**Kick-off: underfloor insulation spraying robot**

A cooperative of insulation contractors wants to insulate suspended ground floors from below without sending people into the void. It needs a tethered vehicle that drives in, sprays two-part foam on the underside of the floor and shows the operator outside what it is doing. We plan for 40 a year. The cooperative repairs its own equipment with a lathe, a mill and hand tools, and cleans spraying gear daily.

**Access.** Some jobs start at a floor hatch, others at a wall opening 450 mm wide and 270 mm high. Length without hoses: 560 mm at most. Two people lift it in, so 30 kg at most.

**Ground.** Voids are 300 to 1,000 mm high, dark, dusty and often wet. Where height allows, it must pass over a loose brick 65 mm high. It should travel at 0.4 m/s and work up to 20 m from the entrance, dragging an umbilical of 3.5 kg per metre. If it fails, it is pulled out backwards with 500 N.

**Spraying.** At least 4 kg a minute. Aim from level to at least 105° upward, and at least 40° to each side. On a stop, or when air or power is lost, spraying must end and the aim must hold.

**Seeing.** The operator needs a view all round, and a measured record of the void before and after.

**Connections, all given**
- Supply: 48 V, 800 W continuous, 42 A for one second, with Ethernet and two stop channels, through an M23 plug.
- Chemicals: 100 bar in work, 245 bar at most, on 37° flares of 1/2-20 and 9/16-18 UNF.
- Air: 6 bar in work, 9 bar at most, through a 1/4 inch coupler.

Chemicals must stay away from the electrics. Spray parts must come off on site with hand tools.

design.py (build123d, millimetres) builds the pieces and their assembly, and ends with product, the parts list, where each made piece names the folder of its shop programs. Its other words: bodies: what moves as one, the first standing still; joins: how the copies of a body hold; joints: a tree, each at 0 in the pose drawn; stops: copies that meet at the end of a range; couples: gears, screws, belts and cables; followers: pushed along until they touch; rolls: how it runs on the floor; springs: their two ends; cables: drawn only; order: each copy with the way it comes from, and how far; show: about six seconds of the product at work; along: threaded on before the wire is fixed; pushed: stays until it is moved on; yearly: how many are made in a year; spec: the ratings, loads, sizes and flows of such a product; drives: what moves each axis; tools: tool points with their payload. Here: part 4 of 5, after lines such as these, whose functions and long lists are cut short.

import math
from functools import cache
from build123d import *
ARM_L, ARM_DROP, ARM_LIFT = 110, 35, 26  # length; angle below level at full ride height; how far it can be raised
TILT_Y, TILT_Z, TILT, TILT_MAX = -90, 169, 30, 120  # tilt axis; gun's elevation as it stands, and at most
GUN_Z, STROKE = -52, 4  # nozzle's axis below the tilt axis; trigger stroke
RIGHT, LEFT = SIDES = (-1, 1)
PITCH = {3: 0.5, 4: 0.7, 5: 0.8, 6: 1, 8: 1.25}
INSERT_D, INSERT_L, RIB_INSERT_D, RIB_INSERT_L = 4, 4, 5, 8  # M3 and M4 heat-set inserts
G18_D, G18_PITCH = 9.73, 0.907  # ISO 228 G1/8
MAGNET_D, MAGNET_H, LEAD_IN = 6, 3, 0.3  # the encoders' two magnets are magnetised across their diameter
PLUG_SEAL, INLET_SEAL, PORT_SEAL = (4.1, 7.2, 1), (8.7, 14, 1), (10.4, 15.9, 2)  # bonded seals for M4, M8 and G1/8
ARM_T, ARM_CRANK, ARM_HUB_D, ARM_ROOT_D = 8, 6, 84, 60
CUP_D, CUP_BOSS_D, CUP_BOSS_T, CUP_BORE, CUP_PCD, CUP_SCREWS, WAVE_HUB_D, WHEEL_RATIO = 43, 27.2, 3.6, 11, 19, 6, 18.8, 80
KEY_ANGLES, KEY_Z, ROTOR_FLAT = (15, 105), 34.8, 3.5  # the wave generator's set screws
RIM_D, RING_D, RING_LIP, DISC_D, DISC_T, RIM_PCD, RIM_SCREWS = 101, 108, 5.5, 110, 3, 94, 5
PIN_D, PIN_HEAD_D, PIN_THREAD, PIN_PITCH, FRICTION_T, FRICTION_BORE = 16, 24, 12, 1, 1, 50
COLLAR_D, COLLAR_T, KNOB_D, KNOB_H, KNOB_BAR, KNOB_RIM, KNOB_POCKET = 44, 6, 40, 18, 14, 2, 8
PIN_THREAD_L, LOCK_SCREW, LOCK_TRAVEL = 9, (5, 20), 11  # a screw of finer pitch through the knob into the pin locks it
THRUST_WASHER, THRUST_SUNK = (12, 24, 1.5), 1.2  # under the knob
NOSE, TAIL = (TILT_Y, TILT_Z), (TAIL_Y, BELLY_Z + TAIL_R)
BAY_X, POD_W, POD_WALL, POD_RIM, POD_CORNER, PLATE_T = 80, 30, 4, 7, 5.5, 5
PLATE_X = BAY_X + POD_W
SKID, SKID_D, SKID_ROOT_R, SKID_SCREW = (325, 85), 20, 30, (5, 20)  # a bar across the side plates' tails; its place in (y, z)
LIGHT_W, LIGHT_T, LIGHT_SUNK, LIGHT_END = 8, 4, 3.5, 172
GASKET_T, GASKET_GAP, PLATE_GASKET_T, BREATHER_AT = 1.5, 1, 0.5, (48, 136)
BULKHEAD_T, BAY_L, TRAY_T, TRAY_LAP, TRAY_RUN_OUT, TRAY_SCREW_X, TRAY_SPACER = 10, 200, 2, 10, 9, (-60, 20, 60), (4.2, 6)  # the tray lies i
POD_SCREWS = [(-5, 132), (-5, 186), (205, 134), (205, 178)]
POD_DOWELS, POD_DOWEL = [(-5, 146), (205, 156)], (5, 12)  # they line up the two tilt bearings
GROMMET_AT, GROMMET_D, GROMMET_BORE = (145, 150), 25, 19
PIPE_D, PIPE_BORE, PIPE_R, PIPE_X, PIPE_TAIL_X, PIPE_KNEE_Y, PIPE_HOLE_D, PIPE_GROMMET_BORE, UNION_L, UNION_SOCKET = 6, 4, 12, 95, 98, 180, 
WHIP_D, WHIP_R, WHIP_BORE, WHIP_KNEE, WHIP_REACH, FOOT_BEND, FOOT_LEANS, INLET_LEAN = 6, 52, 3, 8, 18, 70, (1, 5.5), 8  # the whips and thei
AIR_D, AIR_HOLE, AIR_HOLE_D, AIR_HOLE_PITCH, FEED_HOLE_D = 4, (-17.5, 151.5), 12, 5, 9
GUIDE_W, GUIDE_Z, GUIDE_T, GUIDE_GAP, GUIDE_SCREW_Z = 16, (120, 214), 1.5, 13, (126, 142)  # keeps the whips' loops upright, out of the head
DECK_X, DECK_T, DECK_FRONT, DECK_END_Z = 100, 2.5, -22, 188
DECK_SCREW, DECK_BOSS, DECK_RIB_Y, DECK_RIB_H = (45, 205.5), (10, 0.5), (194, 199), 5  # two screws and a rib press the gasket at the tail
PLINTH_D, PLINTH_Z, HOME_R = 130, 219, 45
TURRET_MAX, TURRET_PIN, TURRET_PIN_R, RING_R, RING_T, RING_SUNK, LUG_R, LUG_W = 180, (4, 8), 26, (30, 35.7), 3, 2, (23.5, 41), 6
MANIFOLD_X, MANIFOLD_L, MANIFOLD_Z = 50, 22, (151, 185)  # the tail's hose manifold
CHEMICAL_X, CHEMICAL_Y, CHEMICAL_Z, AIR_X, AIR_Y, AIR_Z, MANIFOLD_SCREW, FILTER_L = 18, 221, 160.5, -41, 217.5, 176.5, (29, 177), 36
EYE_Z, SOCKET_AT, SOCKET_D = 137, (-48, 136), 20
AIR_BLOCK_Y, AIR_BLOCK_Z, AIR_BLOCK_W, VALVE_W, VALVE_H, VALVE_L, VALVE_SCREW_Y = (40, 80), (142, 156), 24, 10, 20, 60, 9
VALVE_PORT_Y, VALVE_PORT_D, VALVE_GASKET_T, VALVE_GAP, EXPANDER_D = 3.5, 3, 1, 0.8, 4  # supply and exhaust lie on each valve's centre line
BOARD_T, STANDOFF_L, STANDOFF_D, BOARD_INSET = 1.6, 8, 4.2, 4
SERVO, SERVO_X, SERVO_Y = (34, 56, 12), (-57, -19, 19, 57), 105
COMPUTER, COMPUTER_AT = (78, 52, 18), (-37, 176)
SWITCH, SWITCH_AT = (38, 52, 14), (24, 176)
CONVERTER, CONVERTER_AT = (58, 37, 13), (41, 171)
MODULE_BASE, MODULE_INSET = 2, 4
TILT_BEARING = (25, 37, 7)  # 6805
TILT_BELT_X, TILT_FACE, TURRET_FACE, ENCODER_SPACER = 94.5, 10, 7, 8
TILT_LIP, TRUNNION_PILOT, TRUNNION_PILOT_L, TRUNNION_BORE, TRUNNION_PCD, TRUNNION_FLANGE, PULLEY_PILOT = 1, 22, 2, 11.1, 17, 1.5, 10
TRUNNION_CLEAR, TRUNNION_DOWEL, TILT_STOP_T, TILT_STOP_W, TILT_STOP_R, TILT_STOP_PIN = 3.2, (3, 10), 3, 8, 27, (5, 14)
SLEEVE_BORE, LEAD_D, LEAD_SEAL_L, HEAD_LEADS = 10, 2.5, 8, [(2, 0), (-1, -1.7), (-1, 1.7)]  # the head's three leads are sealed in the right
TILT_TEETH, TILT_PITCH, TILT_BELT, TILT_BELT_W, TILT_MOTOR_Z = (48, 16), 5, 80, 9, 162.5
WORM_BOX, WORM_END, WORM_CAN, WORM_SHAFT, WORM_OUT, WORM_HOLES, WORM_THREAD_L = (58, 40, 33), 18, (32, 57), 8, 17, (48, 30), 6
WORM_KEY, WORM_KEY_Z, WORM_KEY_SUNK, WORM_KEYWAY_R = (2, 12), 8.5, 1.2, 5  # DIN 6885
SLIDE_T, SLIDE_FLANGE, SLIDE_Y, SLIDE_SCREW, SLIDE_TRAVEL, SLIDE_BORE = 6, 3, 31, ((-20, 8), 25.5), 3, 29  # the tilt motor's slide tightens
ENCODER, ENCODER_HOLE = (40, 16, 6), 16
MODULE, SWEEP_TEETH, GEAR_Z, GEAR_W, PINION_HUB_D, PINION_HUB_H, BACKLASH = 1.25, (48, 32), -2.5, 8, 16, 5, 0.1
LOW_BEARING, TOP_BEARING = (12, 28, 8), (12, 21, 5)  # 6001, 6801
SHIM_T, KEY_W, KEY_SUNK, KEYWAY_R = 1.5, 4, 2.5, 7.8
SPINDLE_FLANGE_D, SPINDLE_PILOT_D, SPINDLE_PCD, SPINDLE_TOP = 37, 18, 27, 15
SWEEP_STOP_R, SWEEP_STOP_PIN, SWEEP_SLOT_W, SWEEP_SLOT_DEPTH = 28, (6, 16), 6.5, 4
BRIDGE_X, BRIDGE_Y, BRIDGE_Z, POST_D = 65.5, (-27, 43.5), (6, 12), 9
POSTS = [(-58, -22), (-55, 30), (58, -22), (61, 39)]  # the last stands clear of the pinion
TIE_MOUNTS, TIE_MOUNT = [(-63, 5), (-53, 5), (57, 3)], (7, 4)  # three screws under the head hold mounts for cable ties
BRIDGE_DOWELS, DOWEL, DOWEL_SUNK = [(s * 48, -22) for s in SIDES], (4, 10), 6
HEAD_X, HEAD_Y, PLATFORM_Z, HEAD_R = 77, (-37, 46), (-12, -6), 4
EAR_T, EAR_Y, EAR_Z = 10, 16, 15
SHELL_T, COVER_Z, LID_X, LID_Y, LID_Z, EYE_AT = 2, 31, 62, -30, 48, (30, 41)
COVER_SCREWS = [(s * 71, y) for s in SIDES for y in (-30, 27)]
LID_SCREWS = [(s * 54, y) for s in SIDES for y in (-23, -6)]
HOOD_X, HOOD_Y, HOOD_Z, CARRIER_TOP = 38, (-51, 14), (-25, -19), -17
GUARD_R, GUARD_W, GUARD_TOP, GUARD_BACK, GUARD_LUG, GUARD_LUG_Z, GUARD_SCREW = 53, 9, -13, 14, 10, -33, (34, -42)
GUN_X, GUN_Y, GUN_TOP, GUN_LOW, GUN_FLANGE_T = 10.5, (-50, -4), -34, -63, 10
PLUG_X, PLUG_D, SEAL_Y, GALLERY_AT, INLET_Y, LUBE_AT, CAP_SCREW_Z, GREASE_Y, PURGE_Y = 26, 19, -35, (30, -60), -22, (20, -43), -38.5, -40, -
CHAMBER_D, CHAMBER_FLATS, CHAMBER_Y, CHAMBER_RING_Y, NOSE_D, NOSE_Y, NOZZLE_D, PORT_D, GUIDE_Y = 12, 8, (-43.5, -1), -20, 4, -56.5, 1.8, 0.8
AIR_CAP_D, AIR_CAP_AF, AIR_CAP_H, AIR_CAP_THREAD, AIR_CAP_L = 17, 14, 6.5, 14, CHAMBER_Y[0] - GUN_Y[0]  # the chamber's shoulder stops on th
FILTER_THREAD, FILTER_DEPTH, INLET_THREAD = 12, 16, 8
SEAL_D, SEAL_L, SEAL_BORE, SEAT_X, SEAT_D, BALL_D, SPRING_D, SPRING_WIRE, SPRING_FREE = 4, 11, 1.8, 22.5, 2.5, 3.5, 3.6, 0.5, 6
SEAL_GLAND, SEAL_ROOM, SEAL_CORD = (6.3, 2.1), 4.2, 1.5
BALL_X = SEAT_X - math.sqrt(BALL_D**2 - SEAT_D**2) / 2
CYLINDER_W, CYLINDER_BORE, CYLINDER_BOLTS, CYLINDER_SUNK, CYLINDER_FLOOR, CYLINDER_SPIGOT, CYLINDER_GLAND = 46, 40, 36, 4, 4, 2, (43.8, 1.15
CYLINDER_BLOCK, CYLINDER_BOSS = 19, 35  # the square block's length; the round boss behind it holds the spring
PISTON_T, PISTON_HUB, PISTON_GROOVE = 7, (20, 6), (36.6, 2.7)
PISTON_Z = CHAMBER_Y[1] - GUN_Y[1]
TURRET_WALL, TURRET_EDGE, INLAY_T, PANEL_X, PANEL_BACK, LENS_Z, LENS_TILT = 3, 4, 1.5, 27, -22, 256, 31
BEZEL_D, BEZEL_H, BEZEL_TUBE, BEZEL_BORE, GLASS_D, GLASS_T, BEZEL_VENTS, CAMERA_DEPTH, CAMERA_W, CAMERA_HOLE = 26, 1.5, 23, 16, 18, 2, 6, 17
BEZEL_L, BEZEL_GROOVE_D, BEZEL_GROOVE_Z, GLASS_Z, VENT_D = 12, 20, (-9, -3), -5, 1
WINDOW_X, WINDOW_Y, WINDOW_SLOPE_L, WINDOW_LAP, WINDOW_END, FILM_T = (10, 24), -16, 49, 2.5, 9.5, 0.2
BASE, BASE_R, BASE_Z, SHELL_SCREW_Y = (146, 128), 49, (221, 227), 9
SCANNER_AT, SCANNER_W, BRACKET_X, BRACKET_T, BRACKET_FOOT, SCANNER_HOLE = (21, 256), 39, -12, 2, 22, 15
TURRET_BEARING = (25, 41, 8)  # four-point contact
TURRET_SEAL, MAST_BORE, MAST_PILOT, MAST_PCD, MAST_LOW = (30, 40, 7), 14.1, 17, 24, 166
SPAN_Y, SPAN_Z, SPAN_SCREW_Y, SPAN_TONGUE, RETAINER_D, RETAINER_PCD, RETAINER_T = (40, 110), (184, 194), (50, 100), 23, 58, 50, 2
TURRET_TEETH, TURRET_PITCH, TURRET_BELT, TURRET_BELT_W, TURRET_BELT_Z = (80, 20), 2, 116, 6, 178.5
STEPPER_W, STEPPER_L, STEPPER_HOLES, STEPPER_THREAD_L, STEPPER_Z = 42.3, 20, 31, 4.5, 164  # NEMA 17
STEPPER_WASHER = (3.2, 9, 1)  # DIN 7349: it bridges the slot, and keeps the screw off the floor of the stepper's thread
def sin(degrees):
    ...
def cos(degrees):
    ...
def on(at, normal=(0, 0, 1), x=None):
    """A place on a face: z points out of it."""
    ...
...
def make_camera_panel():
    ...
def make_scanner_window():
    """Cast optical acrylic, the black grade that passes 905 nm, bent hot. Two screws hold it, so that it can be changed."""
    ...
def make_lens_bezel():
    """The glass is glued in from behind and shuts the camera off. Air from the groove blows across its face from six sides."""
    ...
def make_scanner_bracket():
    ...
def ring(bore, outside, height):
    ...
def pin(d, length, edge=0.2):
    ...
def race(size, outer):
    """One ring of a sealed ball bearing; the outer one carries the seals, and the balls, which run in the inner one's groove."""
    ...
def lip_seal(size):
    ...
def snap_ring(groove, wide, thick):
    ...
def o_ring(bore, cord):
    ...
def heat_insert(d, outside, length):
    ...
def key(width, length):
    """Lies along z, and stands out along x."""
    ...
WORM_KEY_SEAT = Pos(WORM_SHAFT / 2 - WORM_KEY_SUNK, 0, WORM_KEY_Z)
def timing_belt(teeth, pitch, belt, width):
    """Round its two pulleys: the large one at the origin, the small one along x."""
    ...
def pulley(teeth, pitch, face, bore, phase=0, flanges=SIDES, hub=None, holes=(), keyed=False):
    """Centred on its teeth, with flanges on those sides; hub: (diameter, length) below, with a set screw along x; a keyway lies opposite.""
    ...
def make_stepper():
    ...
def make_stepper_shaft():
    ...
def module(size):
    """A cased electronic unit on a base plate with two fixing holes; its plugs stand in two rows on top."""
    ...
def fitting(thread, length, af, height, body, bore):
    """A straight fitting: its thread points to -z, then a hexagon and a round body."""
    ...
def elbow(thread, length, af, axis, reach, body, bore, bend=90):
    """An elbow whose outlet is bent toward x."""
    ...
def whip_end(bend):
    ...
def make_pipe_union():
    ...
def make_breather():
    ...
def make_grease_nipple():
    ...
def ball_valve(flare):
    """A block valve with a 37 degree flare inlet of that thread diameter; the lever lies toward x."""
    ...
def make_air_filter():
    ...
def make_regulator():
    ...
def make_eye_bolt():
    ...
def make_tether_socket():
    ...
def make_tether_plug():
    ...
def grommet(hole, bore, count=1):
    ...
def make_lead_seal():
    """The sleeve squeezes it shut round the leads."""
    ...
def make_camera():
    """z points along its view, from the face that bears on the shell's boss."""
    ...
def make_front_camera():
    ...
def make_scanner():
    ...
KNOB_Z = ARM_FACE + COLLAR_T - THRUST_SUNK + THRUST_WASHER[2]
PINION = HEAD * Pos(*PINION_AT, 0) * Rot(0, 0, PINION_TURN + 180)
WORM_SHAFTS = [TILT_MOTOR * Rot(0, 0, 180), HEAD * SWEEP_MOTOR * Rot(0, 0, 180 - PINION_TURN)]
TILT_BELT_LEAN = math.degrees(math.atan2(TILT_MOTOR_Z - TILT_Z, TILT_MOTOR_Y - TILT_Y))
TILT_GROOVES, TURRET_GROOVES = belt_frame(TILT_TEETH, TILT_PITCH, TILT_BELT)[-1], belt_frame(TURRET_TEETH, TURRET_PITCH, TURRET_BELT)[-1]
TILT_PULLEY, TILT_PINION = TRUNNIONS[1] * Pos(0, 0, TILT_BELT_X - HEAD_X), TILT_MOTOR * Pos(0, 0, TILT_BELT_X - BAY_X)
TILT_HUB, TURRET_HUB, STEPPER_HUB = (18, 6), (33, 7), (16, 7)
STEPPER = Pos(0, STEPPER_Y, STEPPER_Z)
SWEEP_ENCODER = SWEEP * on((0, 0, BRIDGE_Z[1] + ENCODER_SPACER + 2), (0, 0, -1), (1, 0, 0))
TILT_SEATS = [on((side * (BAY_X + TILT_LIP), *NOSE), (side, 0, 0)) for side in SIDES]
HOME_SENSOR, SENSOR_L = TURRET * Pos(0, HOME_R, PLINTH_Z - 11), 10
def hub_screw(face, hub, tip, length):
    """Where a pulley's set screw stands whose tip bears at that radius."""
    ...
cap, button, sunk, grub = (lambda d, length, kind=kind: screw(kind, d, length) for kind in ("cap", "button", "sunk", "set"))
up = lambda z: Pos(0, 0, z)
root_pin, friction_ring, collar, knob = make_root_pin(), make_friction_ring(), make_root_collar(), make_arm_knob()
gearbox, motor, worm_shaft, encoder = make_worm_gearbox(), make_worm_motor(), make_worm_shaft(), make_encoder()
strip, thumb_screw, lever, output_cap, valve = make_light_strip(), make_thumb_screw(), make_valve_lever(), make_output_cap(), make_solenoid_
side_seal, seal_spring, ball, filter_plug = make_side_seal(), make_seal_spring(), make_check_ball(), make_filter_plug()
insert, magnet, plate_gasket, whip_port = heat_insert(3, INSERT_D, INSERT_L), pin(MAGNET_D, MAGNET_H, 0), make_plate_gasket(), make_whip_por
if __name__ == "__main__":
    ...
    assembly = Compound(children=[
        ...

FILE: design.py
        *[place * hole * up(DISC_T) * sunk(3, 8) for place in WHEELS for hole in DISC_HOLES],  # Disc screw
        *[place * root_pin for place in PINS],  # Root pin
        *[place * friction_ring for place in PINS],  # Friction ring
        *[place * Pos(ARM_L, 0, ARM_T) * collar for place in ARMS],  # Root collar
        *[place * up(KNOB_Z - THRUST_WASHER[2]) * ring(THRUST_WASHER[0] + 0.2, *THRUST_WASHER[1:]) for place in PINS],  # Thrust washer
        *[place * up(KNOB_Z) * knob for place in PINS],  # Arm knob
        *[place * up(KNOB_Z + KNOB_H) * sunk(*LOCK_SCREW) for place in PINS],  # Knob lock screw

        Pos() * make_belly_tray(),  # Belly tray-1
        Pos() * make_front_bulkhead(),  # Front bulkhead-1
        Pos() * make_rear_bulkhead(),  # Rear bulkhead-1
        Pos() * make_right_pod(),  # Right pod-1
        Pos() * make_left_pod(),  # Left pod-1
        Pos() * make_right_plate(),  # Right plate-1
        Pos() * make_left_plate(),  # Left plate-1
        Pos() * make_deck(),  # Deck-1
        DECK * make_deck_gasket(),  # Deck gasket-1
        Pos() * make_tray_gasket(),  # Tray gasket-1
        *[Location(across(side * (PLATE_X - PLATE_GASKET_T / 2))) * plate_gasket for side in SIDES],  # Plate gasket
        *[hole * ring(*TRAY_SPACER, GASKET_GAP) for hole in TRAY_HOLES],  # Tray spacer
        *[hole * up(GASKET_GAP + TRAY_T) * button(4, 8) for hole in TRAY_HOLES],  # Tray screw
        BREATHER * make_breather(),  # Breather-1
        *[hole * cap(5, 12) for side in SIDES for hole in side_of(side, BAY_X + POD_WALL, POD_SCREWS)],  # Pod screw
        *[hole * up(POD_WALL - POD_DOWEL[1]) * pin(*POD_DOWEL) for side in SIDES for hole in POD_DOWEL_HOLES[side]],  # Pod dowel
        *[hole * sunk(4, 12) for side in SIDES for hole in side_of(side, PLATE_X + PLATE_T, BOSSES)],  # Plate screw
        Pos() * make_skid_bar(),  # Skid bar-1
        *[hole * sunk(*SKID_SCREW) for side in SIDES for hole in side_of(side, PLATE_X + PLATE_T, [SKID])],  # Skid screw
        *[hole * button(3, 6) for hole in CHEEK_HOLES],  # Cheek screw
        *[hole * up(GASKET_GAP + DECK_T) * thumb_screw for hole in THUMB_HOLES],  # Thumb screw
        *[hole * up(GASKET_GAP + DECK_T + DECK_BOSS[1]) * button(4, 10) for hole in DECK_HOLES],  # Deck screw
        *[Pos(side * (PLATE_X - LIGHT_W / 2), 0, 0) * strip for side in SIDES],  # Light strip
        *[hole * grommet(GROMMET_D, GROMMET_BORE) for side in SIDES for hole in side_of(side, BAY_X, [GROMMET_AT])],  # Grommet
        on((-BAY_X, *AIR_HOLE), (-1, 0, 0), (0, 0, 1)) * grommet(AIR_HOLE_D, AIR_D, 2),  # Air tube grommet-1
        side_of(RIGHT, BAY_X, [(AIR_Y, AIR_Z)])[0] * grommet(FEED_HOLE_D, AIR_D),  # Air feed grommet-1
        *[hole * grommet(PIPE_HOLE_D, PIPE_GROMMET_BORE) for side in SIDES for hole in side_of(side, BAY_X, [PIPE_HOLE])],  # Pipe grommet
        Pos() * make_hose_guide(),  # Hose guide-1
        *[hole * ring(3.2, 6, GUIDE_GAP) for hole in GUIDE_HOLES],  # Guide spacer
        *[hole * up(GUIDE_GAP + GUIDE_T) * button(3, 20) for hole in GUIDE_HOLES],  # Guide screw

        BOARDS[0][0] * make_control_board(),  # Control board-1
        BOARDS[1][0] * make_power_board(),  # Power board-1
        *[hole * up(-STANDOFF_L) * ring(3, STANDOFF_D, STANDOFF_L) for hole in BOARD_HOLES + SERVO_HOLES],  # Standoff
        *[hole * up(BOARD_T) * button(3, 6) for hole in BOARD_HOLES],  # Board screw
        *[place * module(SERVO) for place in SERVOS],  # Servo drive
        *[hole * up(MODULE_BASE) * button(3, 8) for hole in SERVO_HOLES + FRONT_MODULE_HOLES + CONVERTER_HOLES],  # Module screw
        FRONT_MODULES[0][0] * module(COMPUTER),  # Computer-1
        FRONT_MODULES[1][0] * module(SWITCH),  # Ethernet switch-1
        CONVERTERS[0] * module(CONVERTER),  # 12 V converter-1
        CONVERTERS[1] * module(CONVERTER),  # 24 V converter-1
        SOCKET * make_tether_socket(),  # Tether socket-1
        SOCKET * make_tether_plug(),  # Tether plug-1
        EYE * make_eye_bolt(),  # Recovery eye-1

        Pos() * make_hose_manifold(),  # Hose manifold-1
        *[hole * up(MANIFOLD_L - 6) * cap(5, 25) for hole in MANIFOLD_HOLES],  # Manifold screw
        BALL_VALVE_SEATS[0] * ball_valve(12.7),  # Isocyanate valve-1
        BALL_VALVE_SEATS[0] * lever,  # Isocyanate lever-1
        BALL_VALVE_SEATS[1] * ball_valve(14.3),  # Resin valve-1
        BALL_VALVE_SEATS[1] * lever,  # Resin lever-1
        *[port * make_pipe_union() for port in UNION_SEATS],  # Pipe union
        Pos() * make_right_pipe(),  # Right pipe-1
        Pos() * make_left_pipe(),  # Left pipe-1
        *[place * whip_port for place in WHIP_PORTS],  # Whip port
        *[place * WHIP_SCREW_HOLE * sunk(4, 8) for place in WHIP_PORTS],  # Whip port screw
        *[port * up(-INLET_SEAL[2]) * ring(*INLET_SEAL) for port in WHIP_FEET],  # Whip seal
        *[port * whip_end(FOOT_BEND) for port in WHIP_FEET],  # Whip fitting
        *[port * ring(*PORT_SEAL) for port in CHEMICAL_INLETS + CHEMICAL_OUTLETS],  # Port seal
        AIR_INLET * make_air_filter(),  # Air filter-1
        AIR_INLET * up(FILTER_L) * fitting(G18_D, 6, 12, 26, 11, 4),  # Air coupler-1
        *[port * fitting(5, 4, 8, 12, 7.5, 2.5) for port in (AIR_OUTLET, AIR_BLOCK_ENDS[1])],  # Air fitting
        Pos() * make_air_manifold(),  # Air manifold-1
        *[hole * up(POD_WALL) * button(4, 8) for hole in AIR_BLOCK_HOLES],  # Air manifold screw
        CROSS_GALLERY * up(-EXPANDER_D) * pin(EXPANDER_D, EXPANDER_D),  # Expander plug-1
        Pos() * make_valve_gasket(),  # Valve gasket-1
        VALVES[0] * up(VALVE_GAP) * valve,  # Trigger valve-1
        VALVES[1] * up(VALVE_GAP) * valve,  # Lens valve-1
        *[hole * up(VALVE_GAP + VALVE_H) * cap(3, 25) for hole in VALVE_HOLES],  # Valve screw
        AIR_BLOCK_ENDS[0] * make_regulator(),  # Purge regulator-1

        *[place * gearbox for place in (TILT_MOTOR, HEAD * SWEEP_MOTOR)],  # Worm gearbox
        *[place * motor for place in (TILT_MOTOR, HEAD * SWEEP_MOTOR)],  # Worm motor
        *[place * worm_shaft for place in WORM_SHAFTS],  # Worm shaft
        *[place * WORM_KEY_SEAT * key(*WORM_KEY) for place in WORM_SHAFTS],  # Worm key
        TILT_MOTOR * make_tilt_slide(),  # Tilt slide-1
        *[TILT_MOTOR * hole * up(SLIDE_FLANGE) * button(4, 10) for hole in SLIDE_HOLES],  # Slide screw
        *[TILT_MOTOR * hole * up(SLIDE_T + SLIDE_FLANGE) * sunk(4, 14) for hole in WORM_SCREWS],  # Tilt motor screw
        TILT_PINION * pulley(TILT_TEETH[1], TILT_PITCH, TILT_FACE, WORM_SHAFT, TILT_GROOVES[1] + TILT_BELT_LEAN - 180, hub=TILT_HUB, keyed=True),  # Tilt motor pulley-1
        TILT_PINION * hub_screw(TILT_FACE, TILT_HUB, WORM_SHAFT / 2, 5) * grub(3, 5),  # Tilt pulley set screw-1
        TILT_PULLEY * pulley(TILT_TEETH[0], TILT_PITCH, TILT_FACE, PULLEY_PILOT, TILT_GROOVES[0] + TILT_BELT_LEAN + TILT, (), holes=TRUNNION_HOLES),  # Tilt pulley-1
        on((TILT_BELT_X, *NOSE), (1, 0, 0), (0, cos(TILT_BELT_LEAN), sin(TILT_BELT_LEAN))) * timing_belt(TILT_TEETH, TILT_PITCH, TILT_BELT, TILT_BELT_W),  # Tilt belt-1
        *[place * race(TILT_BEARING, True) for place in TILT_SEATS],  # Tilt bearing outer ring
        *[place * race(TILT_BEARING, False) for place in TILT_SEATS],  # Tilt bearing inner ring
        TRUNNIONS[0] * make_cable_trunnion(),  # Cable trunnion-1
        TRUNNIONS[0] * up(-EAR_T) * ring(SLEEVE_BORE, 11, EAR_T + TRUNNION_L + TILT_STOP_T),  # Trunnion sleeve-1
        TRUNNIONS[0] * up(TRUNNION_L + TILT_STOP_T) * make_lead_seal(),  # Lead seal-1
        TRUNNIONS[0] * up(TRUNNION_L) * make_tilt_stop(),  # Tilt stop-1

        *[hole * pin(*TILT_STOP_PIN) for hole in side_of(RIGHT, BAY_X, TILT_STOPS)],  # Tilt stop pin
        *[place * TRUNNION_KEY * up(-TRUNNION_DOWEL[1] / 2) * pin(*TRUNNION_DOWEL) for place in TRUNNIONS],  # Trunnion dowel
        TRUNNIONS[1] * make_drive_trunnion(),  # Drive trunnion-1
        *[TRUNNIONS[0] * hole * up(TRUNNION_L + TILT_STOP_T) * cap(3, 25) for hole in TRUNNION_HOLES],  # Trunnion screw
        *[TILT_PULLEY * hole * up(TILT_FACE / 2) * cap(3, 30) for hole in TRUNNION_HOLES],  # Pulley screw
        TRUNNIONS[1] * up(PLATE_X - ENCODER[2] - 1.5 - HEAD_X - MAGNET_H) * magnet,  # Tilt magnet-1
        *[place * encoder for place in (TILT_ENCODER, SWEEP_ENCODER)],  # Encoder
        *[TILT_ENCODER * hole * up(2) * button(3, 6) for hole in ENCODER_HOLES],  # Tilt encoder screw

        HEAD * make_platform(),  # Platform-1
        HEAD * make_sweep_bridge(),  # Sweep bridge-1
        HEAD * make_head_cover(),  # Head cover-1
        HEAD * make_head_lid(),  # Head lid-1
        HEAD * FRONT_EYE * make_front_camera(),  # Front camera-1
        HEAD * FRONT_EYE * pin(10, FILM_T, 0),  # Camera film-1
        *[HEAD * hole * pin(*DOWEL) for hole in flat(BRIDGE_DOWELS, BRIDGE_Z[0] - DOWEL_SUNK)],  # Bridge dowel
        HEAD * SWEEP_STOP * up(-SWEEP_STOP_PIN[1]) * pin(*SWEEP_STOP_PIN),  # Sweep stop pin-1
        *[HEAD * hole * sunk(4, 25) for hole in flat(POSTS, PLATFORM_Z[0], -1)],  # Bridge screw
        *[HEAD * hole * sunk(3, 10) for hole in flat(COVER_SCREWS, PLATFORM_Z[0], -1)],  # Head cover screw
        *[HEAD * hole * ring(3, *TIE_MOUNT) for hole in flat(TIE_MOUNTS, PLATFORM_Z[1])],  # Tie mount
        *[HEAD * hole * sunk(3, 10) for hole in TIE_HOLES],  # Tie mount screw
        *[HEAD * hole * button(3, 6) for hole in flat(LID_SCREWS, COVER_Z - SHELL_T, -1)],  # Lid screw
        *[HEAD * hole * insert for hole in flat(COVER_SCREWS, PLATFORM_Z[1], -1)],  # Cover insert
        *[HEAD * hole * insert for hole in flat(LID_SCREWS, COVER_Z, -1)],  # Lid insert
        *[HEAD * SWEEP_MOTOR * hole * up(BRIDGE_Z[1] - BRIDGE_Z[0]) * sunk(4, 10) for hole in WORM_SCREWS],  # Sweep motor screw
        *[SWEEP * hole * up(BRIDGE_Z[1]) * ring(3.2, 6, ENCODER_SPACER) for hole in ENCODER_HOLES],  # Encoder spacer
        *[SWEEP * hole * up(BRIDGE_Z[1] + ENCODER_SPACER + 2) * button(3, 16) for hole in ENCODER_HOLES],  # Sweep encoder screw
        PINION * make_sweep_pinion(),  # Sweep pinion-1
        PINION * PINION_SCREW * grub(3, 4),  # Pinion set screw-1
        SWEEP * up(PLATFORM_Z[0]) * race(LOW_BEARING, True),  # Low bearing outer ring-1
        SWEEP * up(PLATFORM_Z[0]) * race(LOW_BEARING, False),  # Low bearing inner ring-1
        SWEEP * up(BRIDGE_Z[1] - TOP_BEARING[2]) * race(TOP_BEARING, True),  # Top bearing outer ring-1
        SWEEP * up(BRIDGE_Z[1] - TOP_BEARING[2]) * race(TOP_BEARING, False),  # Top bearing inner ring-1
        SWEEP * make_sweep_spindle(),  # Sweep spindle-1
        SWEEP * make_sweep_gear(),  # Sweep gear-1
        SWEEP * Pos(LOW_BEARING[0] / 2 - KEY_SUNK, 0, GEAR_Z + GEAR_W / 2) * key(KEY_W, GEAR_W),  # Sweep key-1
        *[SWEEP * up(z) * ring(LOW_BEARING[0], 15, SHIM_T) for z in (GEAR_Z - SHIM_T, GEAR_Z + GEAR_W)],  # Gear shim
        SWEEP * up(BRIDGE_Z[1]) * snap_ring(LOW_BEARING[0] - 0.5, 1.8, 1),  # Sweep circlip-1
        SWEEP * up(SPINDLE_TOP - MAGNET_H) * magnet,  # Sweep magnet-1
        *[SWEEP * hole * up(GUARD_TOP - CARRIER_TOP) * sunk(4, 12) for hole in SPINDLE_HOLES],  # Spindle screw

        HEAD * make_gun_carrier(),  # Gun carrier-1
        HEAD * make_guard_ring(),  # Guard ring-1
        *[HEAD * hole * button(3, 10) for hole in GUARD_HOLES],  # Guard screw
        HEAD * GUARD_FRONT * button(3, 4),  # Guard front screw-1
        *[HEAD * hole * insert for hole in GUARD_SEATS],  # Guard insert
        HEAD * make_gun_body(),  # Gun body-1
        *[HEAD * hole * cap(4, 55) for hole in GUN_HOLES],  # Gun screw
        HEAD * GUN_DOWEL * up(-DOWEL_SUNK) * pin(*DOWEL),  # Gun dowel-1
        HEAD * make_right_block(),  # Right block-1
        HEAD * make_left_block(),  # Left block-1
        *[HEAD * hole * up(-8.5) * cap(4, 25) for side in SIDES for hole in BLOCK_HOLES[side]],  # Block screw
        *[HEAD * port * filter_plug for port in FILTERS],  # Filter plug
        *[HEAD * port * up(PLUG_SEAL[2]) * button(4, 6) for port in GALLERY_FLOORS],  # Gallery plug
        *[HEAD * port * ring(*PLUG_SEAL) for port in GALLERY_FLOORS],  # Gallery seal
        *[HEAD * port * button(3, 4) for port in LUBE_PORTS],  # Block face screw
        *[HEAD * port * whip_end(90) for port in SWIVELS],  # Inlet swivel
        *[HEAD * port * ring(*INLET_SEAL) for port in INLETS],  # Inlet seal
        *[HEAD * place * side_seal for place in SEALS],  # Side seal
        *[HEAD * place * up(GUN_X - CHAMBER_FLATS / 2 + SEAL_GLAND[1] / 2) * o_ring(SEAL_D, SEAL_CORD) for place in SEALS],  # Side seal O-ring
        *[HEAD * place * up(SEAL_L) * seal_spring for place in SEALS],  # Seal spring
        *[HEAD * Pos(side * BALL_X, SEAL_Y, GUN_Z) * ball for side in SIDES],  # Check ball
        HEAD * MUZZLE * make_mix_chamber(),  # Mix chamber-1
        HEAD * MUZZLE * up(GUN_Y[0] - CHAMBER_RING_Y) * o_ring(9.5, 1.5),  # Chamber O-ring-1
        HEAD * MUZZLE * make_air_cap(),  # Air cap-1
        HEAD * CAP_SCREW * button(4, 4),  # Gun port screw-1
        HEAD * GREASE * make_grease_nipple(),  # Grease nipple-1
        HEAD * BREECH * make_trigger_cylinder(),  # Trigger cylinder-1
        HEAD * BREECH * up(CYLINDER_GLAND[1] / 2) * o_ring(CYLINDER_BORE, 1.5),  # Cylinder O-ring-1
        HEAD * BREECH * make_trigger_piston(),  # Trigger piston-1
        HEAD * BREECH * up(PISTON_Z + PISTON_T / 2) * o_ring(36, 2),  # Piston O-ring-1
        HEAD * BREECH * up(PISTON_Z + PISTON_T) * make_trigger_spring(),  # Trigger spring-1
        *[HEAD * hole * up(CYLINDER_BLOCK - CYLINDER_SUNK) * cap(4, 25) for hole in CYLINDER_HOLES],  # Cylinder screw
        HEAD * TRIGGER_PORT * elbow(5, 3.5, 8, 6.5, 10, 7.5, 2.5),  # Trigger elbow-1
        HEAD * PURGE * elbow(5, 3.5, 8, 17, 10, 7.5, 2.5),  # Purge elbow-1

        Pos() * make_turret_bridge(),  # Turret bridge-1
        *[hole * up(SPAN_Z[1] - SPAN_Z[0] - 4.5) * cap(4, 12) for hole in SPAN_HOLES],  # Turret bridge screw
        *[hole * heat_insert(4, RIB_INSERT_D, RIB_INSERT_L) for hole in SPAN_HOLES],  # Deck insert
        TURRET * up(SPAN_Z[1] - TURRET_BEARING[2]) * race(TURRET_BEARING, True),  # Turret bearing outer ring-1
        TURRET * up(SPAN_Z[1] - TURRET_BEARING[2]) * race(TURRET_BEARING, False),  # Turret bearing inner ring-1
        TURRET * make_bearing_retainer(),  # Bearing retainer-1
        *[TURRET * hole * up(RETAINER_T) * button(3, 8) for hole in RETAINER_HOLES],  # Retainer screw
        STEPPER * make_stepper(),  # Stepper-1
        STEPPER * make_stepper_shaft(),  # Stepper shaft-1
        *[hole * up(STEPPER_Z - SPAN_Z[1]) * ring(3.2, 5, SPAN_Z[0] - STEPPER_Z) for hole in STEPPER_SCREWS],  # Stepper spacer
        *[hole * ring(*STEPPER_WASHER) for hole in STEPPER_SCREWS],  # Stepper washer
        *[hole * up(STEPPER_WASHER[2]) * cap(3, 35) for hole in STEPPER_SCREWS],  # Stepper screw
        Pos(0, STEPPER_Y, TURRET_BELT_Z) * pulley(TURRET_TEETH[1], TURRET_PITCH, TURRET_FACE, 5, TURRET_GROOVES[1] + 90, (-1,), STEPPER_HUB),  # Stepper pulley-1
        Pos(0, STEPPER_Y, TURRET_BELT_Z) * hub_screw(TURRET_FACE, STEPPER_HUB, 2, 6) * grub(3, 6),  # Stepper set screw-1
        TURRET * up(TURRET_BELT_Z) * pulley(TURRET_TEETH[0], TURRET_PITCH, TURRET_FACE, TURRET_BEARING[0], TURRET_GROOVES[0] + 90, hub=TURRET_HUB),  # Turret pulley-1
        TURRET * up(TURRET_BELT_Z) * hub_screw(TURRET_FACE, TURRET_HUB, TURRET_BEARING[0] / 2, 4) * grub(3, 4),  # Turret set screw-1
        TURRET * up(SPAN_Z[1] - TURRET_BEARING[2] - 3) * ring(TURRET_BEARING[0], 29, 3),  # Turret shim-1
        TURRET * up(TURRET_BELT_Z) * Rot(0, 0, 90) * timing_belt(TURRET_TEETH, TURRET_PITCH, TURRET_BELT, TURRET_BELT_W),  # Turret belt-1
        TURRET * up(PLINTH_Z) * Rot(180, 0, 0) * lip_seal(TURRET_SEAL),  # Turret seal-1
        HOME_SENSOR * pin(6, SENSOR_L),  # Home sensor-1
        TURRET * make_turret_spindle(),  # Turret spindle-1
        TURRET * up(MAST_LOW) * ring(12, 14, BASE_Z[1] - MAST_LOW),  # Turret sleeve-1
        TURRET * make_turret_base(),  # Turret base-1
        *[TURRET * hole * sunk(3, 12) for hole in MAST_HOLES],  # Turret base screw
        TURRET * Pos(0, HOME_R, BASE_Z[0]) * magnet,  # Home magnet-1
        TURRET * TURRET_STOP * up(-4.5) * pin(*TURRET_PIN),  # Turret stop pin-1
        TURRET * make_stop_ring(),  # Stop ring-1
        TURRET * make_turret_shell(),  # Turret shell-1
        *[TURRET * hole * up(3.5) * button(3, 10) for hole in SHELL_HOLES],  # Shell screw
        TURRET * make_camera_panel(),  # Camera panel-1
        TURRET * make_scanner_window(),  # Scanner window-1
        TURRET * window_strip(0, -FILM_T, WINDOW_END - 1),  # Window film-1
        *[TURRET * hole * up(-INLAY_T) * insert for hole in WINDOW_HOLES],  # Window insert
        *[TURRET * hole * button(3, 6) for hole in WINDOW_HOLES],  # Window screw
        TURRET * LENS * make_lens_bezel(),  # Lens bezel-1
        TURRET * LENS * up(GLASS_Z - GLASS_T) * pin(GLASS_D, GLASS_T),  # Lens glass-1
        TURRET * LENS * up(-CAMERA_DEPTH) * make_camera(),  # Turret camera-1
        *[TURRET * hole * insert for hole in CAMERA_HOLES],  # Camera insert
        *[TURRET * hole * up(2) * button(3, 6) for hole in CAMERA_HOLES],  # Camera screw
        TURRET * make_scanner_bracket(),  # Scanner bracket-1
        *[TURRET * hole * up(BRACKET_T) * button(3, 6) for hole in BRACKET_HOLES],  # Bracket screw
        TURRET * SCANNER * make_scanner(),  # Laser scanner-1
        *[TURRET * hole * button(3, 8) for hole in SCANNER_HOLES],  # Scanner screw
    ])


# ================================================================ the product
NAMES = [f"{'left' if side == LEFT else 'right'} {'rear' if axle > 0 else 'front'}" for side, axle in CORNERS]
ABOVE, BELOW, AHEAD, BEHIND = (0, 0, 1), (0, 0, -1), (0, -1, 0), (0, 1, 0)


def point(place, at=(0, 0, 0)):
    return [round(v, 3) for v in (place * Pos(*at)).position]


def way(place, direction=ABOVE):
    return [round(v, 5) for v in (place * Pos(*direction)).position - place.position]


def nth(k, *names, each=1):
    """The k-th lot of copies of these pieces."""
    return [f"{name}-{k * each + i + 1}" for name in names for i in range(each)]


def one(*names):
    return nth(0, *names)


def every(count, *names):
    return nth(0, *names, each=count)


def made(name, material, finish, **more):
    return {name: {"folder": name.lower().replace(" ", "_"), "material": material, "finish": finish, **more}}


def bought(what, material, finish, grams, *threads, **more):
    return {"bought": what, "material": material, "finish": finish, "grams": grams, **({"threads": list(threads)} if threads else {}), **more}


def thread(place, d, length, pitch=None, male=False):
    """It runs from that place against its z."""
    return {"male": male, "d": d, "pitch": pitch or PITCH[d], "from": point(place), "to": point(place, (0, 0, -length))}


def put(copies, direction, travel=60):
    return {"put": copies, "from": list(direction), "travel": travel}


def group(name, first, *steps):
    return {"group": name, "steps": [{"put": first}, *steps]}


def bearing(name, k=0):
    return nth(k, f"{name} bearing outer ring", f"{name} bearing inner ring")


ALUMINIUM, SHEET, STAINLESS = "aluminium 6061-T6", "aluminium 5052-H32", "stainless steel 303"
BLACK, ORANGE, BLACK_PLASTIC = "#17181b paint", "#f2692a paint", "#17181b plastic"
ANODISED, GREY_ANODISED, ORANGE_ANODISED = (f"{colour} anodised" for colour in ("#17181b", "#3a3d44", "#f2692a"))
MOTOR, REDUCER = "frameless brushless motor 50 x 8, 48 V 3.4 A, 0.25 N m, Hall sensors, with plug", "strain wave reducer size 17, cup set, 80 to 1, 22 N m"
GEAR_MOTOR, STEPPER_MOTOR = "worm gear motor 24 V 30 rpm, 3 N m, 1 A, self-locking, shaft 8 mm with keyway", "stepper motor NEMA 17 with plug, 20 long, D shaft 5, 1 A, 0.14 N m"
TYRE, WHIP_HOSE = "knobby tyre 170 x 66, bead 100, with its foam insert and beadlock ring", "braided PTFE hose DN 3, 6 outside, 275 bar, least bend radius 25"
WHEEL_CONNECTOR = "push-pull connector 11 mm, keyed, 3 poles of 10 A and 5 signal poles, socket and flat right-angle plug"
SLIM_BEARING, FOUR_POINT = "ball bearing 6813, 65 x 85 x 10", "thin section bearing 25 x 41 x 8, four-point"
CONNECTOR = "circular hybrid connector M23, metal, M20 panel thread, 2 poles of 30 A and 10 signal poles, IP67"
BALL_VALVES = [f"ball valve G1/8 to {flare} UNF 37 degree flare, stainless, PTFE seats, 350 bar" for flare in ("1/2-20", "9/16-18")]
STANDARD = {
    "ISO4762 M3x12": ["Spline screw"], "ISO4762 M3x25": ["Valve screw", "Trunnion screw"], "ISO4762 M3x30": ["Pulley screw"],
    "ISO4762 M3x35": ["Stepper screw"], "ISO4762 M4x6": ["Rotor end screw"], "ISO4762 M4x12": ["Turret bridge screw"],
    "ISO4762 M4x25": ["Block screw", "Cylinder screw"], "ISO4762 M4x55": ["Gun screw"], "ISO4762 M5x12": ["Pod screw"],
    "ISO4762 M5x25": ["Manifold screw"], "ISO7380 M3x4": ["Block face screw", "Guard front screw"],
    "ISO7380 M3x6": ["Arm cover screw", "Cheek screw", "Board screw", "Tilt encoder screw", "Lid screw", "Camera screw", "Bracket screw", "Window screw"],
    "ISO7380 M3x8": ["Module screw", "Retainer screw", "Scanner screw"], "ISO7380 M3x10": ["Guard screw", "Shell screw"],
    "ISO7380 M3x16": ["Sweep encoder screw"], "ISO7380 M3x20": ["Guide screw"], "ISO7380 M4x4": ["Gun port screw"], "ISO7380 M4x6": ["Gallery plug"],
    "ISO7380 M4x8": ["Tray screw", "Air manifold screw"], "ISO7380 M4x10": ["Deck screw", "Slide screw"],
    "ISO10642 M3x8": ["Disc screw"], "ISO10642 M3x10": ["Head cover screw", "Tie mount screw"], "ISO10642 M3x12": ["Turret base screw"],
    "ISO10642 M3x16": ["Bead ring screw", "Output screw", "Output cap screw"], "ISO10642 M4x8": ["Whip port screw"], "ISO10642 M5x20": ["Knob lock screw", "Skid screw"],
    "ISO10642 M4x10": ["Sweep motor screw"], "ISO10642 M4x12": ["Plate screw", "Spindle screw"], "ISO10642 M4x14": ["Tilt motor screw"],
    "ISO10642 M4x16": ["Arm screw"], "ISO10642 M4x25": ["Bridge screw"],
    "ISO4026 M3x4": ["Turret set screw", "Pinion set screw"], "ISO4026 M3x5": ["Generator set screw", "Tilt pulley set screw"], "ISO4026 M3x6": ["Stepper set screw"],
    "ISO2338 3x10": ["Trunnion dowel"], "ISO2338 4x8": ["Turret stop pin"], "ISO2338 4x10": ["Bridge dowel", "Gun dowel"], "ISO2338 5x12": ["Pod dowel"],
    "ISO2338 3x12": ["Clamp dowel"], "ISO2338 5x14": ["Tilt stop pin"], "ISO2338 6x16": ["Sweep stop pin"],
    "ISO7089 M4": ["Rotor washer"], "BALL 3.5": ["Check ball"],
    "INSERT M3x4": ["Cover insert", "Lid insert", "Guard insert", "Camera insert", "Window insert"], "INSERT M4x8": ["Deck insert"],
    "MAGNET 6x3": ["Tilt magnet", "Sweep magnet", "Home magnet"],
    **{f"BEARING {size}": [f"{name} bearing outer ring", f"{name} bearing inner ring"] for name, size in (("Rotor", 688), ("Tilt", 6805), ("Low", 6001), ("Top", 6801))}}
# Screws are A2, those of the reducers and the trigger cylinder high-tensile steel. All go in with medium threadlocker. Air ports take thread sealant; every chemical port has a seal of its own.
A2, HARD_SCREWS = {"material": "stainless steel", "finish": "stainless steel"}, ("Spline screw", "Output screw", "Cylinder screw")
PIECES = {
    **made("Arm", ALUMINIUM, "aluminium"), **made("Arm cover", SHEET, "aluminium"), **made("Drive housing", ALUMINIUM, GREY_ANODISED),
    **made("Rotor shaft", STAINLESS, "stainless steel"), **made("Output clamp", STAINLESS, "stainless steel"), **made("Output cap", STAINLESS, "stainless steel"),
    **made("Wheel hub", ALUMINIUM, "aluminium"), **made("Bead ring", ALUMINIUM, GREY_ANODISED), **made("Bearing spacer", ALUMINIUM, "aluminium"), **made("Wheel disc", SHEET, ORANGE),
    **made("Root pin", STAINLESS, "stainless steel", threads=[thread(PIN_END, PIN_THREAD, PIN_THREAD_L, PIN_PITCH, True), thread(PIN_END, LOCK_SCREW[0], LOCK_TRAVEL + 1)]),
    **made("Friction ring", "rubber NBR", "black rubber"), **made("Root collar", ALUMINIUM, GREY_ANODISED),
    **made("Arm knob", ALUMINIUM, ORANGE_ANODISED, threads=[thread(on((0, 0, 0), BELOW), PIN_THREAD, PIN_THREAD_L + 1, PIN_PITCH)]),
    **made("Belly tray", "stainless steel 304", BLACK), **made("Front bulkhead", ALUMINIUM, ANODISED), **made("Rear bulkhead", ALUMINIUM, ANODISED),
    **made("Right pod", ALUMINIUM, ANODISED), **made("Left pod", ALUMINIUM, ANODISED),
    **made("Right plate", "structural steel S355", BLACK), **made("Left plate", "structural steel S355", BLACK),
    **made("Skid bar", ALUMINIUM, GREY_ANODISED),
    **made("Deck", "PA12", BLACK), **made("Deck gasket", "foam", "black foam"), **made("Tray gasket", "foam", "black foam"), **made("Plate gasket", "card", "black card"),
    **made("Right pipe", "stainless steel 304", "stainless steel"), **made("Left pipe", "stainless steel 304", "stainless steel"),
    **made("Whip port", "stainless steel 304", "stainless steel"), **made("Hose guide", "stainless steel 304", "stainless steel"),
    **made("Control board", "FR4", "green"), **made("Power board", "FR4", "green"),
    **made("Hose manifold", STAINLESS, "stainless steel"), **made("Air manifold", ALUMINIUM, "aluminium"), **made("Valve gasket", "rubber NBR", "black rubber"),
    **made("Tilt slide", ALUMINIUM, "aluminium"), **made("Tilt stop", "stainless steel 304", "stainless steel"), **made("Stop ring", "stainless steel 304", "stainless steel"),
    **made("Cable trunnion", STAINLESS, "stainless steel"), **made("Drive trunnion", STAINLESS, "stainless steel"),
    **made("Platform", ALUMINIUM, ANODISED), **made("Sweep bridge", ALUMINIUM, "aluminium"), **made("Head cover", "PA12", BLACK), **made("Head lid", "PA12", ORANGE),
    **made("Sweep pinion", STAINLESS, "stainless steel"), **made("Sweep gear", "brass C360", "brass"), **made("Sweep spindle", STAINLESS, "stainless steel"),
    **made("Gun carrier", ALUMINIUM, ANODISED), **made("Guard ring", "PA12", ORANGE),
    **made("Gun body", STAINLESS, "stainless steel", threads=[thread(MUZZLE, AIR_CAP_THREAD, AIR_CAP_L + 1, 1)]),
    **made("Right block", "aluminium 7075-T6", ANODISED), **made("Left block", "aluminium 7075-T6", ANODISED),
    **made("Side seal", "stainless steel 420", "stainless steel"), **made("Seal spring", "stainless steel 304", "stainless steel"),
    **made("Mix chamber", "stainless steel 420", "stainless steel", threads=[thread(MUZZLE.inverse() * BREECH * Pos(0, 0, PISTON_Z + 6.5), 5, 4.9, male=True)]),
    **made("Trigger cylinder", ALUMINIUM, GREY_ANODISED), **made("Trigger spring", "spring steel", "blackened steel"),
    **made("Trigger piston", STAINLESS, "stainless steel", threads=[thread(on((0, 0, PISTON_Z), BELOW), 5, 7.5)]),
    **made("Air cap", STAINLESS, "stainless steel", threads=[thread(Pos(0, 0, -1.6), AIR_CAP_THREAD, AIR_CAP_L - 1.6, 1, True)]),
    **made("Turret bridge", ALUMINIUM, "aluminium"), **made("Bearing retainer", "stainless steel 304", "stainless steel"),
    **made("Turret spindle", STAINLESS, "stainless steel"), **made("Turret base", ALUMINIUM, ANODISED), **made("Turret shell", "PA12", "#24262b paint"),
    **made("Camera panel", "PA12", ORANGE), **made("Scanner window", "acrylic", "#101014 plastic"), **made("Lens bezel", ALUMINIUM, ANODISED),
    **made("Scanner bracket", SHEET, "aluminium"),
    **{name: {"bought": size, **(A2 if size.startswith(("ISO", "BALL")) and name not in HARD_SCREWS else {})} for size, names in STANDARD.items() for name in names},
    "Standoff": {"bought": "STANDOFF M3x8", "material": "stainless steel 420", "finish": "stainless steel"},  # the hardened kind, which clinches into stainless sheet
    "Stator stack": bought(MOTOR, "laminated silicon steel", "steel", 39.6),
    "Stator windings": bought(MOTOR, "copper, potted", "copper", 43),
    "Hall board": bought(MOTOR, "glass-epoxy board", "green", 1.9),
    "Rotor magnets": bought(MOTOR, "steel ring with neodymium magnets", "nickel", 32.5),
    "Circular spline": bought(REDUCER, "cast iron", "grey steel", 75),
    "Flexspline": bought(REDUCER, "alloy steel", "bright steel", 30),
    "Wave generator": bought(REDUCER, "bearing steel", "bright steel", 45, *[thread(Rot(0, 0, a) * on((WAVE_HUB_D / 2, 0, KEY_Z), (1, 0, 0)), 3, 5.4) for a in (0, 90)]),
    "Friction shim": bought("diamond-coated friction shim 11.2 x 27.2 x 0.2 for the size 17 cup, 7 holes", "steel", "nickel", 0.7),
    "Stop pin": bought("hardened dowel pin 8 m6 x 28, stainless C1, ISO 8734", "hardened stainless steel", "ground steel", 11),
    "Index pin": bought("hardened dowel pin 3 m6 x 10, steel, ISO 8734", "hardened steel", "ground steel", 0.55),
    "Wheel socket": bought(WHEEL_CONNECTOR, "brass", "nickel", 5),
    "Wheel plug": bought(WHEEL_CONNECTOR, "brass", "nickel", 8),
    "Wave washer": bought("wave washer for a 688 bearing, 11.6 x 15.8, free height 1.6, 20 N at 0.8", "spring steel", "blackened steel", 0.2, flexible=True),
    "Thrust washer": bought("thrust washer 12 x 24 x 1.5, steel with a PTFE lining", "steel", "steel", 3.7),
    "Rotor shim": bought("shim ring 8 x 10.5 x 1.5", "steel", "steel", 0.4),
    "Wheel bearing inner ring": bought(SLIM_BEARING, "bearing steel", "ground steel", 50),
    "Wheel bearing outer ring": bought(SLIM_BEARING, "bearing steel", "ground steel", 80),
    "Snap ring": bought("shaft snap ring SW 65, 1.5 thick, groove 63.4", "spring steel", "blackened steel", 5.5),
    "Wheel seal": bought("rotary shaft seal 70 x 85 x 7, type A, nbr", "rubber", "black rubber", 22),
    "Tyre": bought(TYRE, "rubber", "black rubber", 300),
    "Tyre foam": bought(TYRE, "foam", "grey foam", 36),
    "Beadlock ring": bought(TYRE, "nylon", BLACK_PLASTIC, 52),
    "Thumb screw": bought("knurled thumb screw M4 x 10, head 13", "aluminium", ORANGE, 3.5, thread(Pos(), 4, 10, male=True)),
    "Light strip": bought("LED strip lamp 8 x 4, white, 48 V 5 W, potted in silicone, IP67", "silicone", "white plastic", 17),
    "Grommet": bought("rubber grommet, bore 19, hole 25, wall 4", "rubber", "black rubber", 2),
    "Air tube grommet": bought("sealing grommet for two 4 mm tubes, hole 12, wall 4, IP67", "rubber", "black rubber", 0.9),

    "Air feed grommet": bought("sealing grommet for a 4 mm tube, hole 9, wall 4, IP67", "rubber", "black rubber", 0.5),
    "Pipe grommet": bought("sealing grommet for a 6 mm pipe, free bore 4.5, hole 18, wall 4, IP67", "rubber", "black rubber", 2),
    "Lead seal": bought("slit gland insert 11 x 8 for three 2.5 mm leads", "rubber", "black rubber", 0.6),
    "Breather": bought("membrane vent plug M8, IP67", "stainless steel", "stainless steel", 7, thread(Pos(), 8, 8, male=True)),
    "Tray spacer": bought("spacer ring 4.2 x 6 x 1", "stainless steel", "stainless steel", 0.1),
    "Guide spacer": bought("aluminium spacer 3.2 x 6 x 13", "aluminium", "aluminium", 0.7),
    "Trunnion sleeve": bought("nylon tube 11 x 10, 25.5 long", "nylon", "white plastic", 0.5),
    "Turret sleeve": bought("nylon tube 14 x 12, 61 long", "nylon", "white plastic", 2.8),
    "Servo drive": bought("brushless servo drive 48 V, 5 A, 10 A peak, CAN, Hall inputs", "aluminium", "dark grey paint", 35),
    "Computer": bought("embedded computer 12 V 8 W with inertial unit, cased", "aluminium", "dark grey paint", 110),
    "Ethernet switch": bought("Ethernet switch, 3 ports, 12 V 1 W", "plastic", BLACK_PLASTIC, 25),
    "12 V converter": bought("DC-DC converter 48 V to 12 V, 30 W", "aluminium", "aluminium", 60),
    "24 V converter": bought("DC-DC converter 48 V to 24 V, 100 W", "aluminium", "aluminium", 70),
    "Tether socket": bought(CONNECTOR, "brass", "nickel", 60, thread(Pos(), SOCKET_D, BULKHEAD_T + 3, 1.5, True)),
    "Tether plug": bought(CONNECTOR, "zinc alloy", "nickel", 110),
    "Recovery eye": bought("eye bolt DIN 580 M8, A2", "stainless steel", "stainless steel", 47, thread(Pos(), 8, 13, male=True)),
    "Isocyanate valve": bought(BALL_VALVES[0], "stainless steel", "stainless steel", 78, thread(Pos(), G18_D, 8, G18_PITCH, True)),
    "Isocyanate lever": bought(BALL_VALVES[0], "aluminium", "#c0281e paint", 4),
    "Resin valve": bought(BALL_VALVES[1], "stainless steel", "stainless steel", 80, thread(Pos(), G18_D, 8, G18_PITCH, True)),
    "Resin lever": bought(BALL_VALVES[1], "aluminium", "#1f45c0 paint", 4),
    "Pipe union": bought("twin-ferrule compression fitting G1/8 for 6 mm tube, 400 bar", "stainless steel", "stainless steel", 26, thread(Pos(), G18_D, 8, G18_PITCH, True)),
    "Whip fitting": bought(f"swaged {FOOT_BEND} degree swivel elbow M8 x 1 for {WHIP_HOSE}", "stainless steel", "stainless steel", 14, thread(Pos(), INLET_THREAD, 6, 1, True)),
    **{name: bought(f"bonded seal {size}, {' x '.join(map(str, sizes))}, stainless with an FKM lip, 400 bar", "stainless steel", "stainless steel", grams)
       for name, size, sizes, grams in (("Port seal", "G1/8", PORT_SEAL, 1.4), ("Inlet seal", "M8", INLET_SEAL, 0.6), ("Whip seal", "M8", INLET_SEAL, 0.6),
                                        ("Gallery seal", "M4", PLUG_SEAL, 0.2))},
    "Air filter": bought("inline coalescing air filter G1/8, oil and water, 10 bar", "aluminium", "aluminium", 24,
                         thread(Pos(), G18_D, 6, G18_PITCH, True), thread(Pos(0, 0, FILTER_L), G18_D, 7, G18_PITCH)),
    "Expander plug": bought("expander sealing plug 4 x 4", "stainless steel", "stainless steel", 0.4),
    "Air coupler": bought("air coupler plug 1/4 inch, G1/8", "brass", "nickel", 20, thread(Pos(), G18_D, 6, G18_PITCH, True)),
    "Air fitting": bought("push-in fitting M5, 4 mm tube, 10 bar", "brass", "nickel", 4, thread(Pos(), 5, 4, male=True)),
    "Trigger valve": bought("solenoid valve 3/2, venting at rest, 10 wide, 24 V 1 W, push-in port 4, 10 bar", "aluminium", BLACK_PLASTIC, 32),
    "Lens valve": bought("solenoid valve 3/2, normally shut, 10 wide, 24 V 1 W, push-in port 4, 10 bar", "aluminium", BLACK_PLASTIC, 31),
    "Purge regulator": bought("inline air regulator M5, 4 mm tube, 0.5 to 8 bar", "plastic", BLACK_PLASTIC, 18, thread(Pos(), 5, 4, male=True)),
    "Worm gearbox": bought(GEAR_MOTOR, "zinc alloy", "zinc alloy", 230, *[thread(hole, 4, WORM_THREAD_L) for hole in WORM_SCREWS]),
    "Worm motor": bought(GEAR_MOTOR, "nickel steel", "nickel", 190),
    "Worm shaft": bought(GEAR_MOTOR, "steel", "steel", 18),
    "Tilt motor pulley": bought("timing pulley HTD 5M, 16 teeth, 9 mm belt, bore 8 with keyway", "steel", "blackened steel", 46, thread(hub_screw(TILT_FACE, TILT_HUB, 4, 5), 3, 5)),
    "Tilt pulley": bought("timing pulley HTD 5M, 48 teeth, 9 mm belt, plate type, bore 10, 4 holes", "aluminium", "aluminium", 110),
    "Tilt belt": bought("timing belt round-tooth 5 mm, 9 wide, endless, 400 long, 80 teeth", "rubber", "black rubber", 12, flexible=True),
    "Encoder": bought("absolute magnetic encoder module, 12 bit, PWM output, 5 V", "plastic", BLACK_PLASTIC, 4),
    "Encoder spacer": bought("aluminium spacer 3.2 x 6 x 8", "aluminium", "aluminium", 0.4),
    "Tie mount": bought("round cable tie mount 7 x 4, tapped M3", "aluminium", "aluminium", 0.3, thread(Pos(0, 0, TIE_MOUNT[1]), 3, TIE_MOUNT[1])),
    "Front camera": bought("miniature USB camera with a JST SH socket, 6 mm lens, 5 V 0.5 W", "plastic", BLACK_PLASTIC, 2),
    "Sweep key": bought("parallel key DIN6885 A 4 x 4 x 8, steel C45", "steel", "steel", 0.9),
    "Worm key": bought("parallel key DIN6885 A 2 x 2 x 12, steel C45", "steel", "steel", 0.4),
    "Camera film": bought("clear tear-off films against overspray, a stack of three, 10 across", "PET", "clear", 0.02),
    "Window film": bought("clear tear-off films against overspray, a stack of three, 14 x 92", "PET", "clear", 0.35, flexible=True),
    "Gear shim": bought("shim ring 12 x 15 x 1.5", "steel", "steel", 0.7),
    "Sweep circlip": bought("circlip for a 12 mm shaft, 1 thick, groove 11.5", "spring steel", "blackened steel", 0.5),
    "Filter plug": bought("filter plug M12 x 1 with 80 mesh screen and PTFE washer", "stainless steel", "stainless steel", 10, thread(Pos(), FILTER_THREAD, 7, 1, True)),
    "Inlet swivel": bought(f"swaged swivel elbow M8 x 1 for {WHIP_HOSE}", "stainless steel", "stainless steel", 14, thread(Pos(), INLET_THREAD, 6, 1, True)),
    "Grease nipple": bought("straight grease nipple M4 with ball check", "stainless steel", "stainless steel", 2, thread(Pos(), 4, 4, male=True)),
    "Side seal O-ring": {"bought": "ORING 4x1.5", "material": "rubber FKM"},
    "Chamber O-ring": {"bought": "ORING 9.5x1.5", "material": "rubber FKM"},
    "Cylinder O-ring": {"bought": "ORING 40x1.5", "material": "rubber FKM"},
    "Piston O-ring": {"bought": "ORING 36x2", "material": "rubber FKM"},
    "Trigger elbow": bought("miniature push-in elbow M5, 4 mm tube, 10 bar", "brass", "nickel", 4, thread(Pos(), 5, 3.5, male=True)),
    "Purge elbow": bought("miniature push-in elbow M5, long, 4 mm tube, 10 bar", "brass", "nickel", 5, thread(Pos(), 5, 3.5, male=True)),
    "Turret bearing outer ring": bought(FOUR_POINT, "bearing steel", "ground steel", 26),
    "Turret bearing inner ring": bought(FOUR_POINT, "bearing steel", "ground steel", 14),
    "Stepper": bought(STEPPER_MOTOR, "laminated steel", "black paint", 126, *[thread(hole, 3, STEPPER_THREAD_L) for hole in flat(corners(STEPPER_HOLES, STEPPER_HOLES), 0)]),
    "Stepper shaft": bought(STEPPER_MOTOR, "stainless steel", "ground steel", 5),
    "Stepper spacer": bought("aluminium spacer 3.2 x 5 x 20", "aluminium", "aluminium", 0.6),
    "Stepper washer": bought("thick washer DIN 7349 M3, 3.2 x 9 x 1, A2", "stainless steel", "stainless steel", 0.44),
    "Stepper pulley": bought("timing pulley GT2, 20 teeth, bore 5, one flange, one set screw", "aluminium", "aluminium", 6, thread(hub_screw(TURRET_FACE, STEPPER_HUB, 2.5, 5.5), 3, 5.5)),
    "Turret pulley": bought("timing pulley GT2, 80 teeth, 6 mm belt, bore 25", "aluminium", "aluminium", 44, thread(hub_screw(TURRET_FACE, TURRET_HUB, 12.5, 4), 3, 4)),
    "Turret shim": bought("spacer ring 25 x 29 x 3", "steel", "steel", 4),
    "Turret belt": bought("timing belt round-tooth 2 mm, 6 wide, endless, 232 long, 116 teeth", "rubber", "black rubber", 2, flexible=True),
    "Turret seal": bought("rotary shaft seal 30 x 40 x 7, type A, nbr", "rubber", "black rubber", 6),
    "Home sensor": bought("Hall switch, barrel 6 x 10, 5 V", "plastic", BLACK_PLASTIC, 1),
    "Lens glass": bought("glass window 18 x 2", "glass", "clear", 1.3),
    "Turret camera": bought("Ethernet board camera with M12 x 0.5 lens, 12 V 2 W", "plastic", BLACK_PLASTIC, 14),
    "Laser scanner": bought("2D laser scanner, class 1, 12 m, USB, 5 V 1 W", "plastic", BLACK_PLASTIC, 47,
                            *[thread(hole, 3, 7) for hole in flat([(s * SCANNER_HOLE, 8) for s in SIDES], 0, -1)]),
}

BODIES, JOINS, JOINTS, STOPS, COUPLES, DRIVES, DRIVE_STEPS, WHEEL_STEPS = {"frame": []}, [], [], [], [], [], [], []
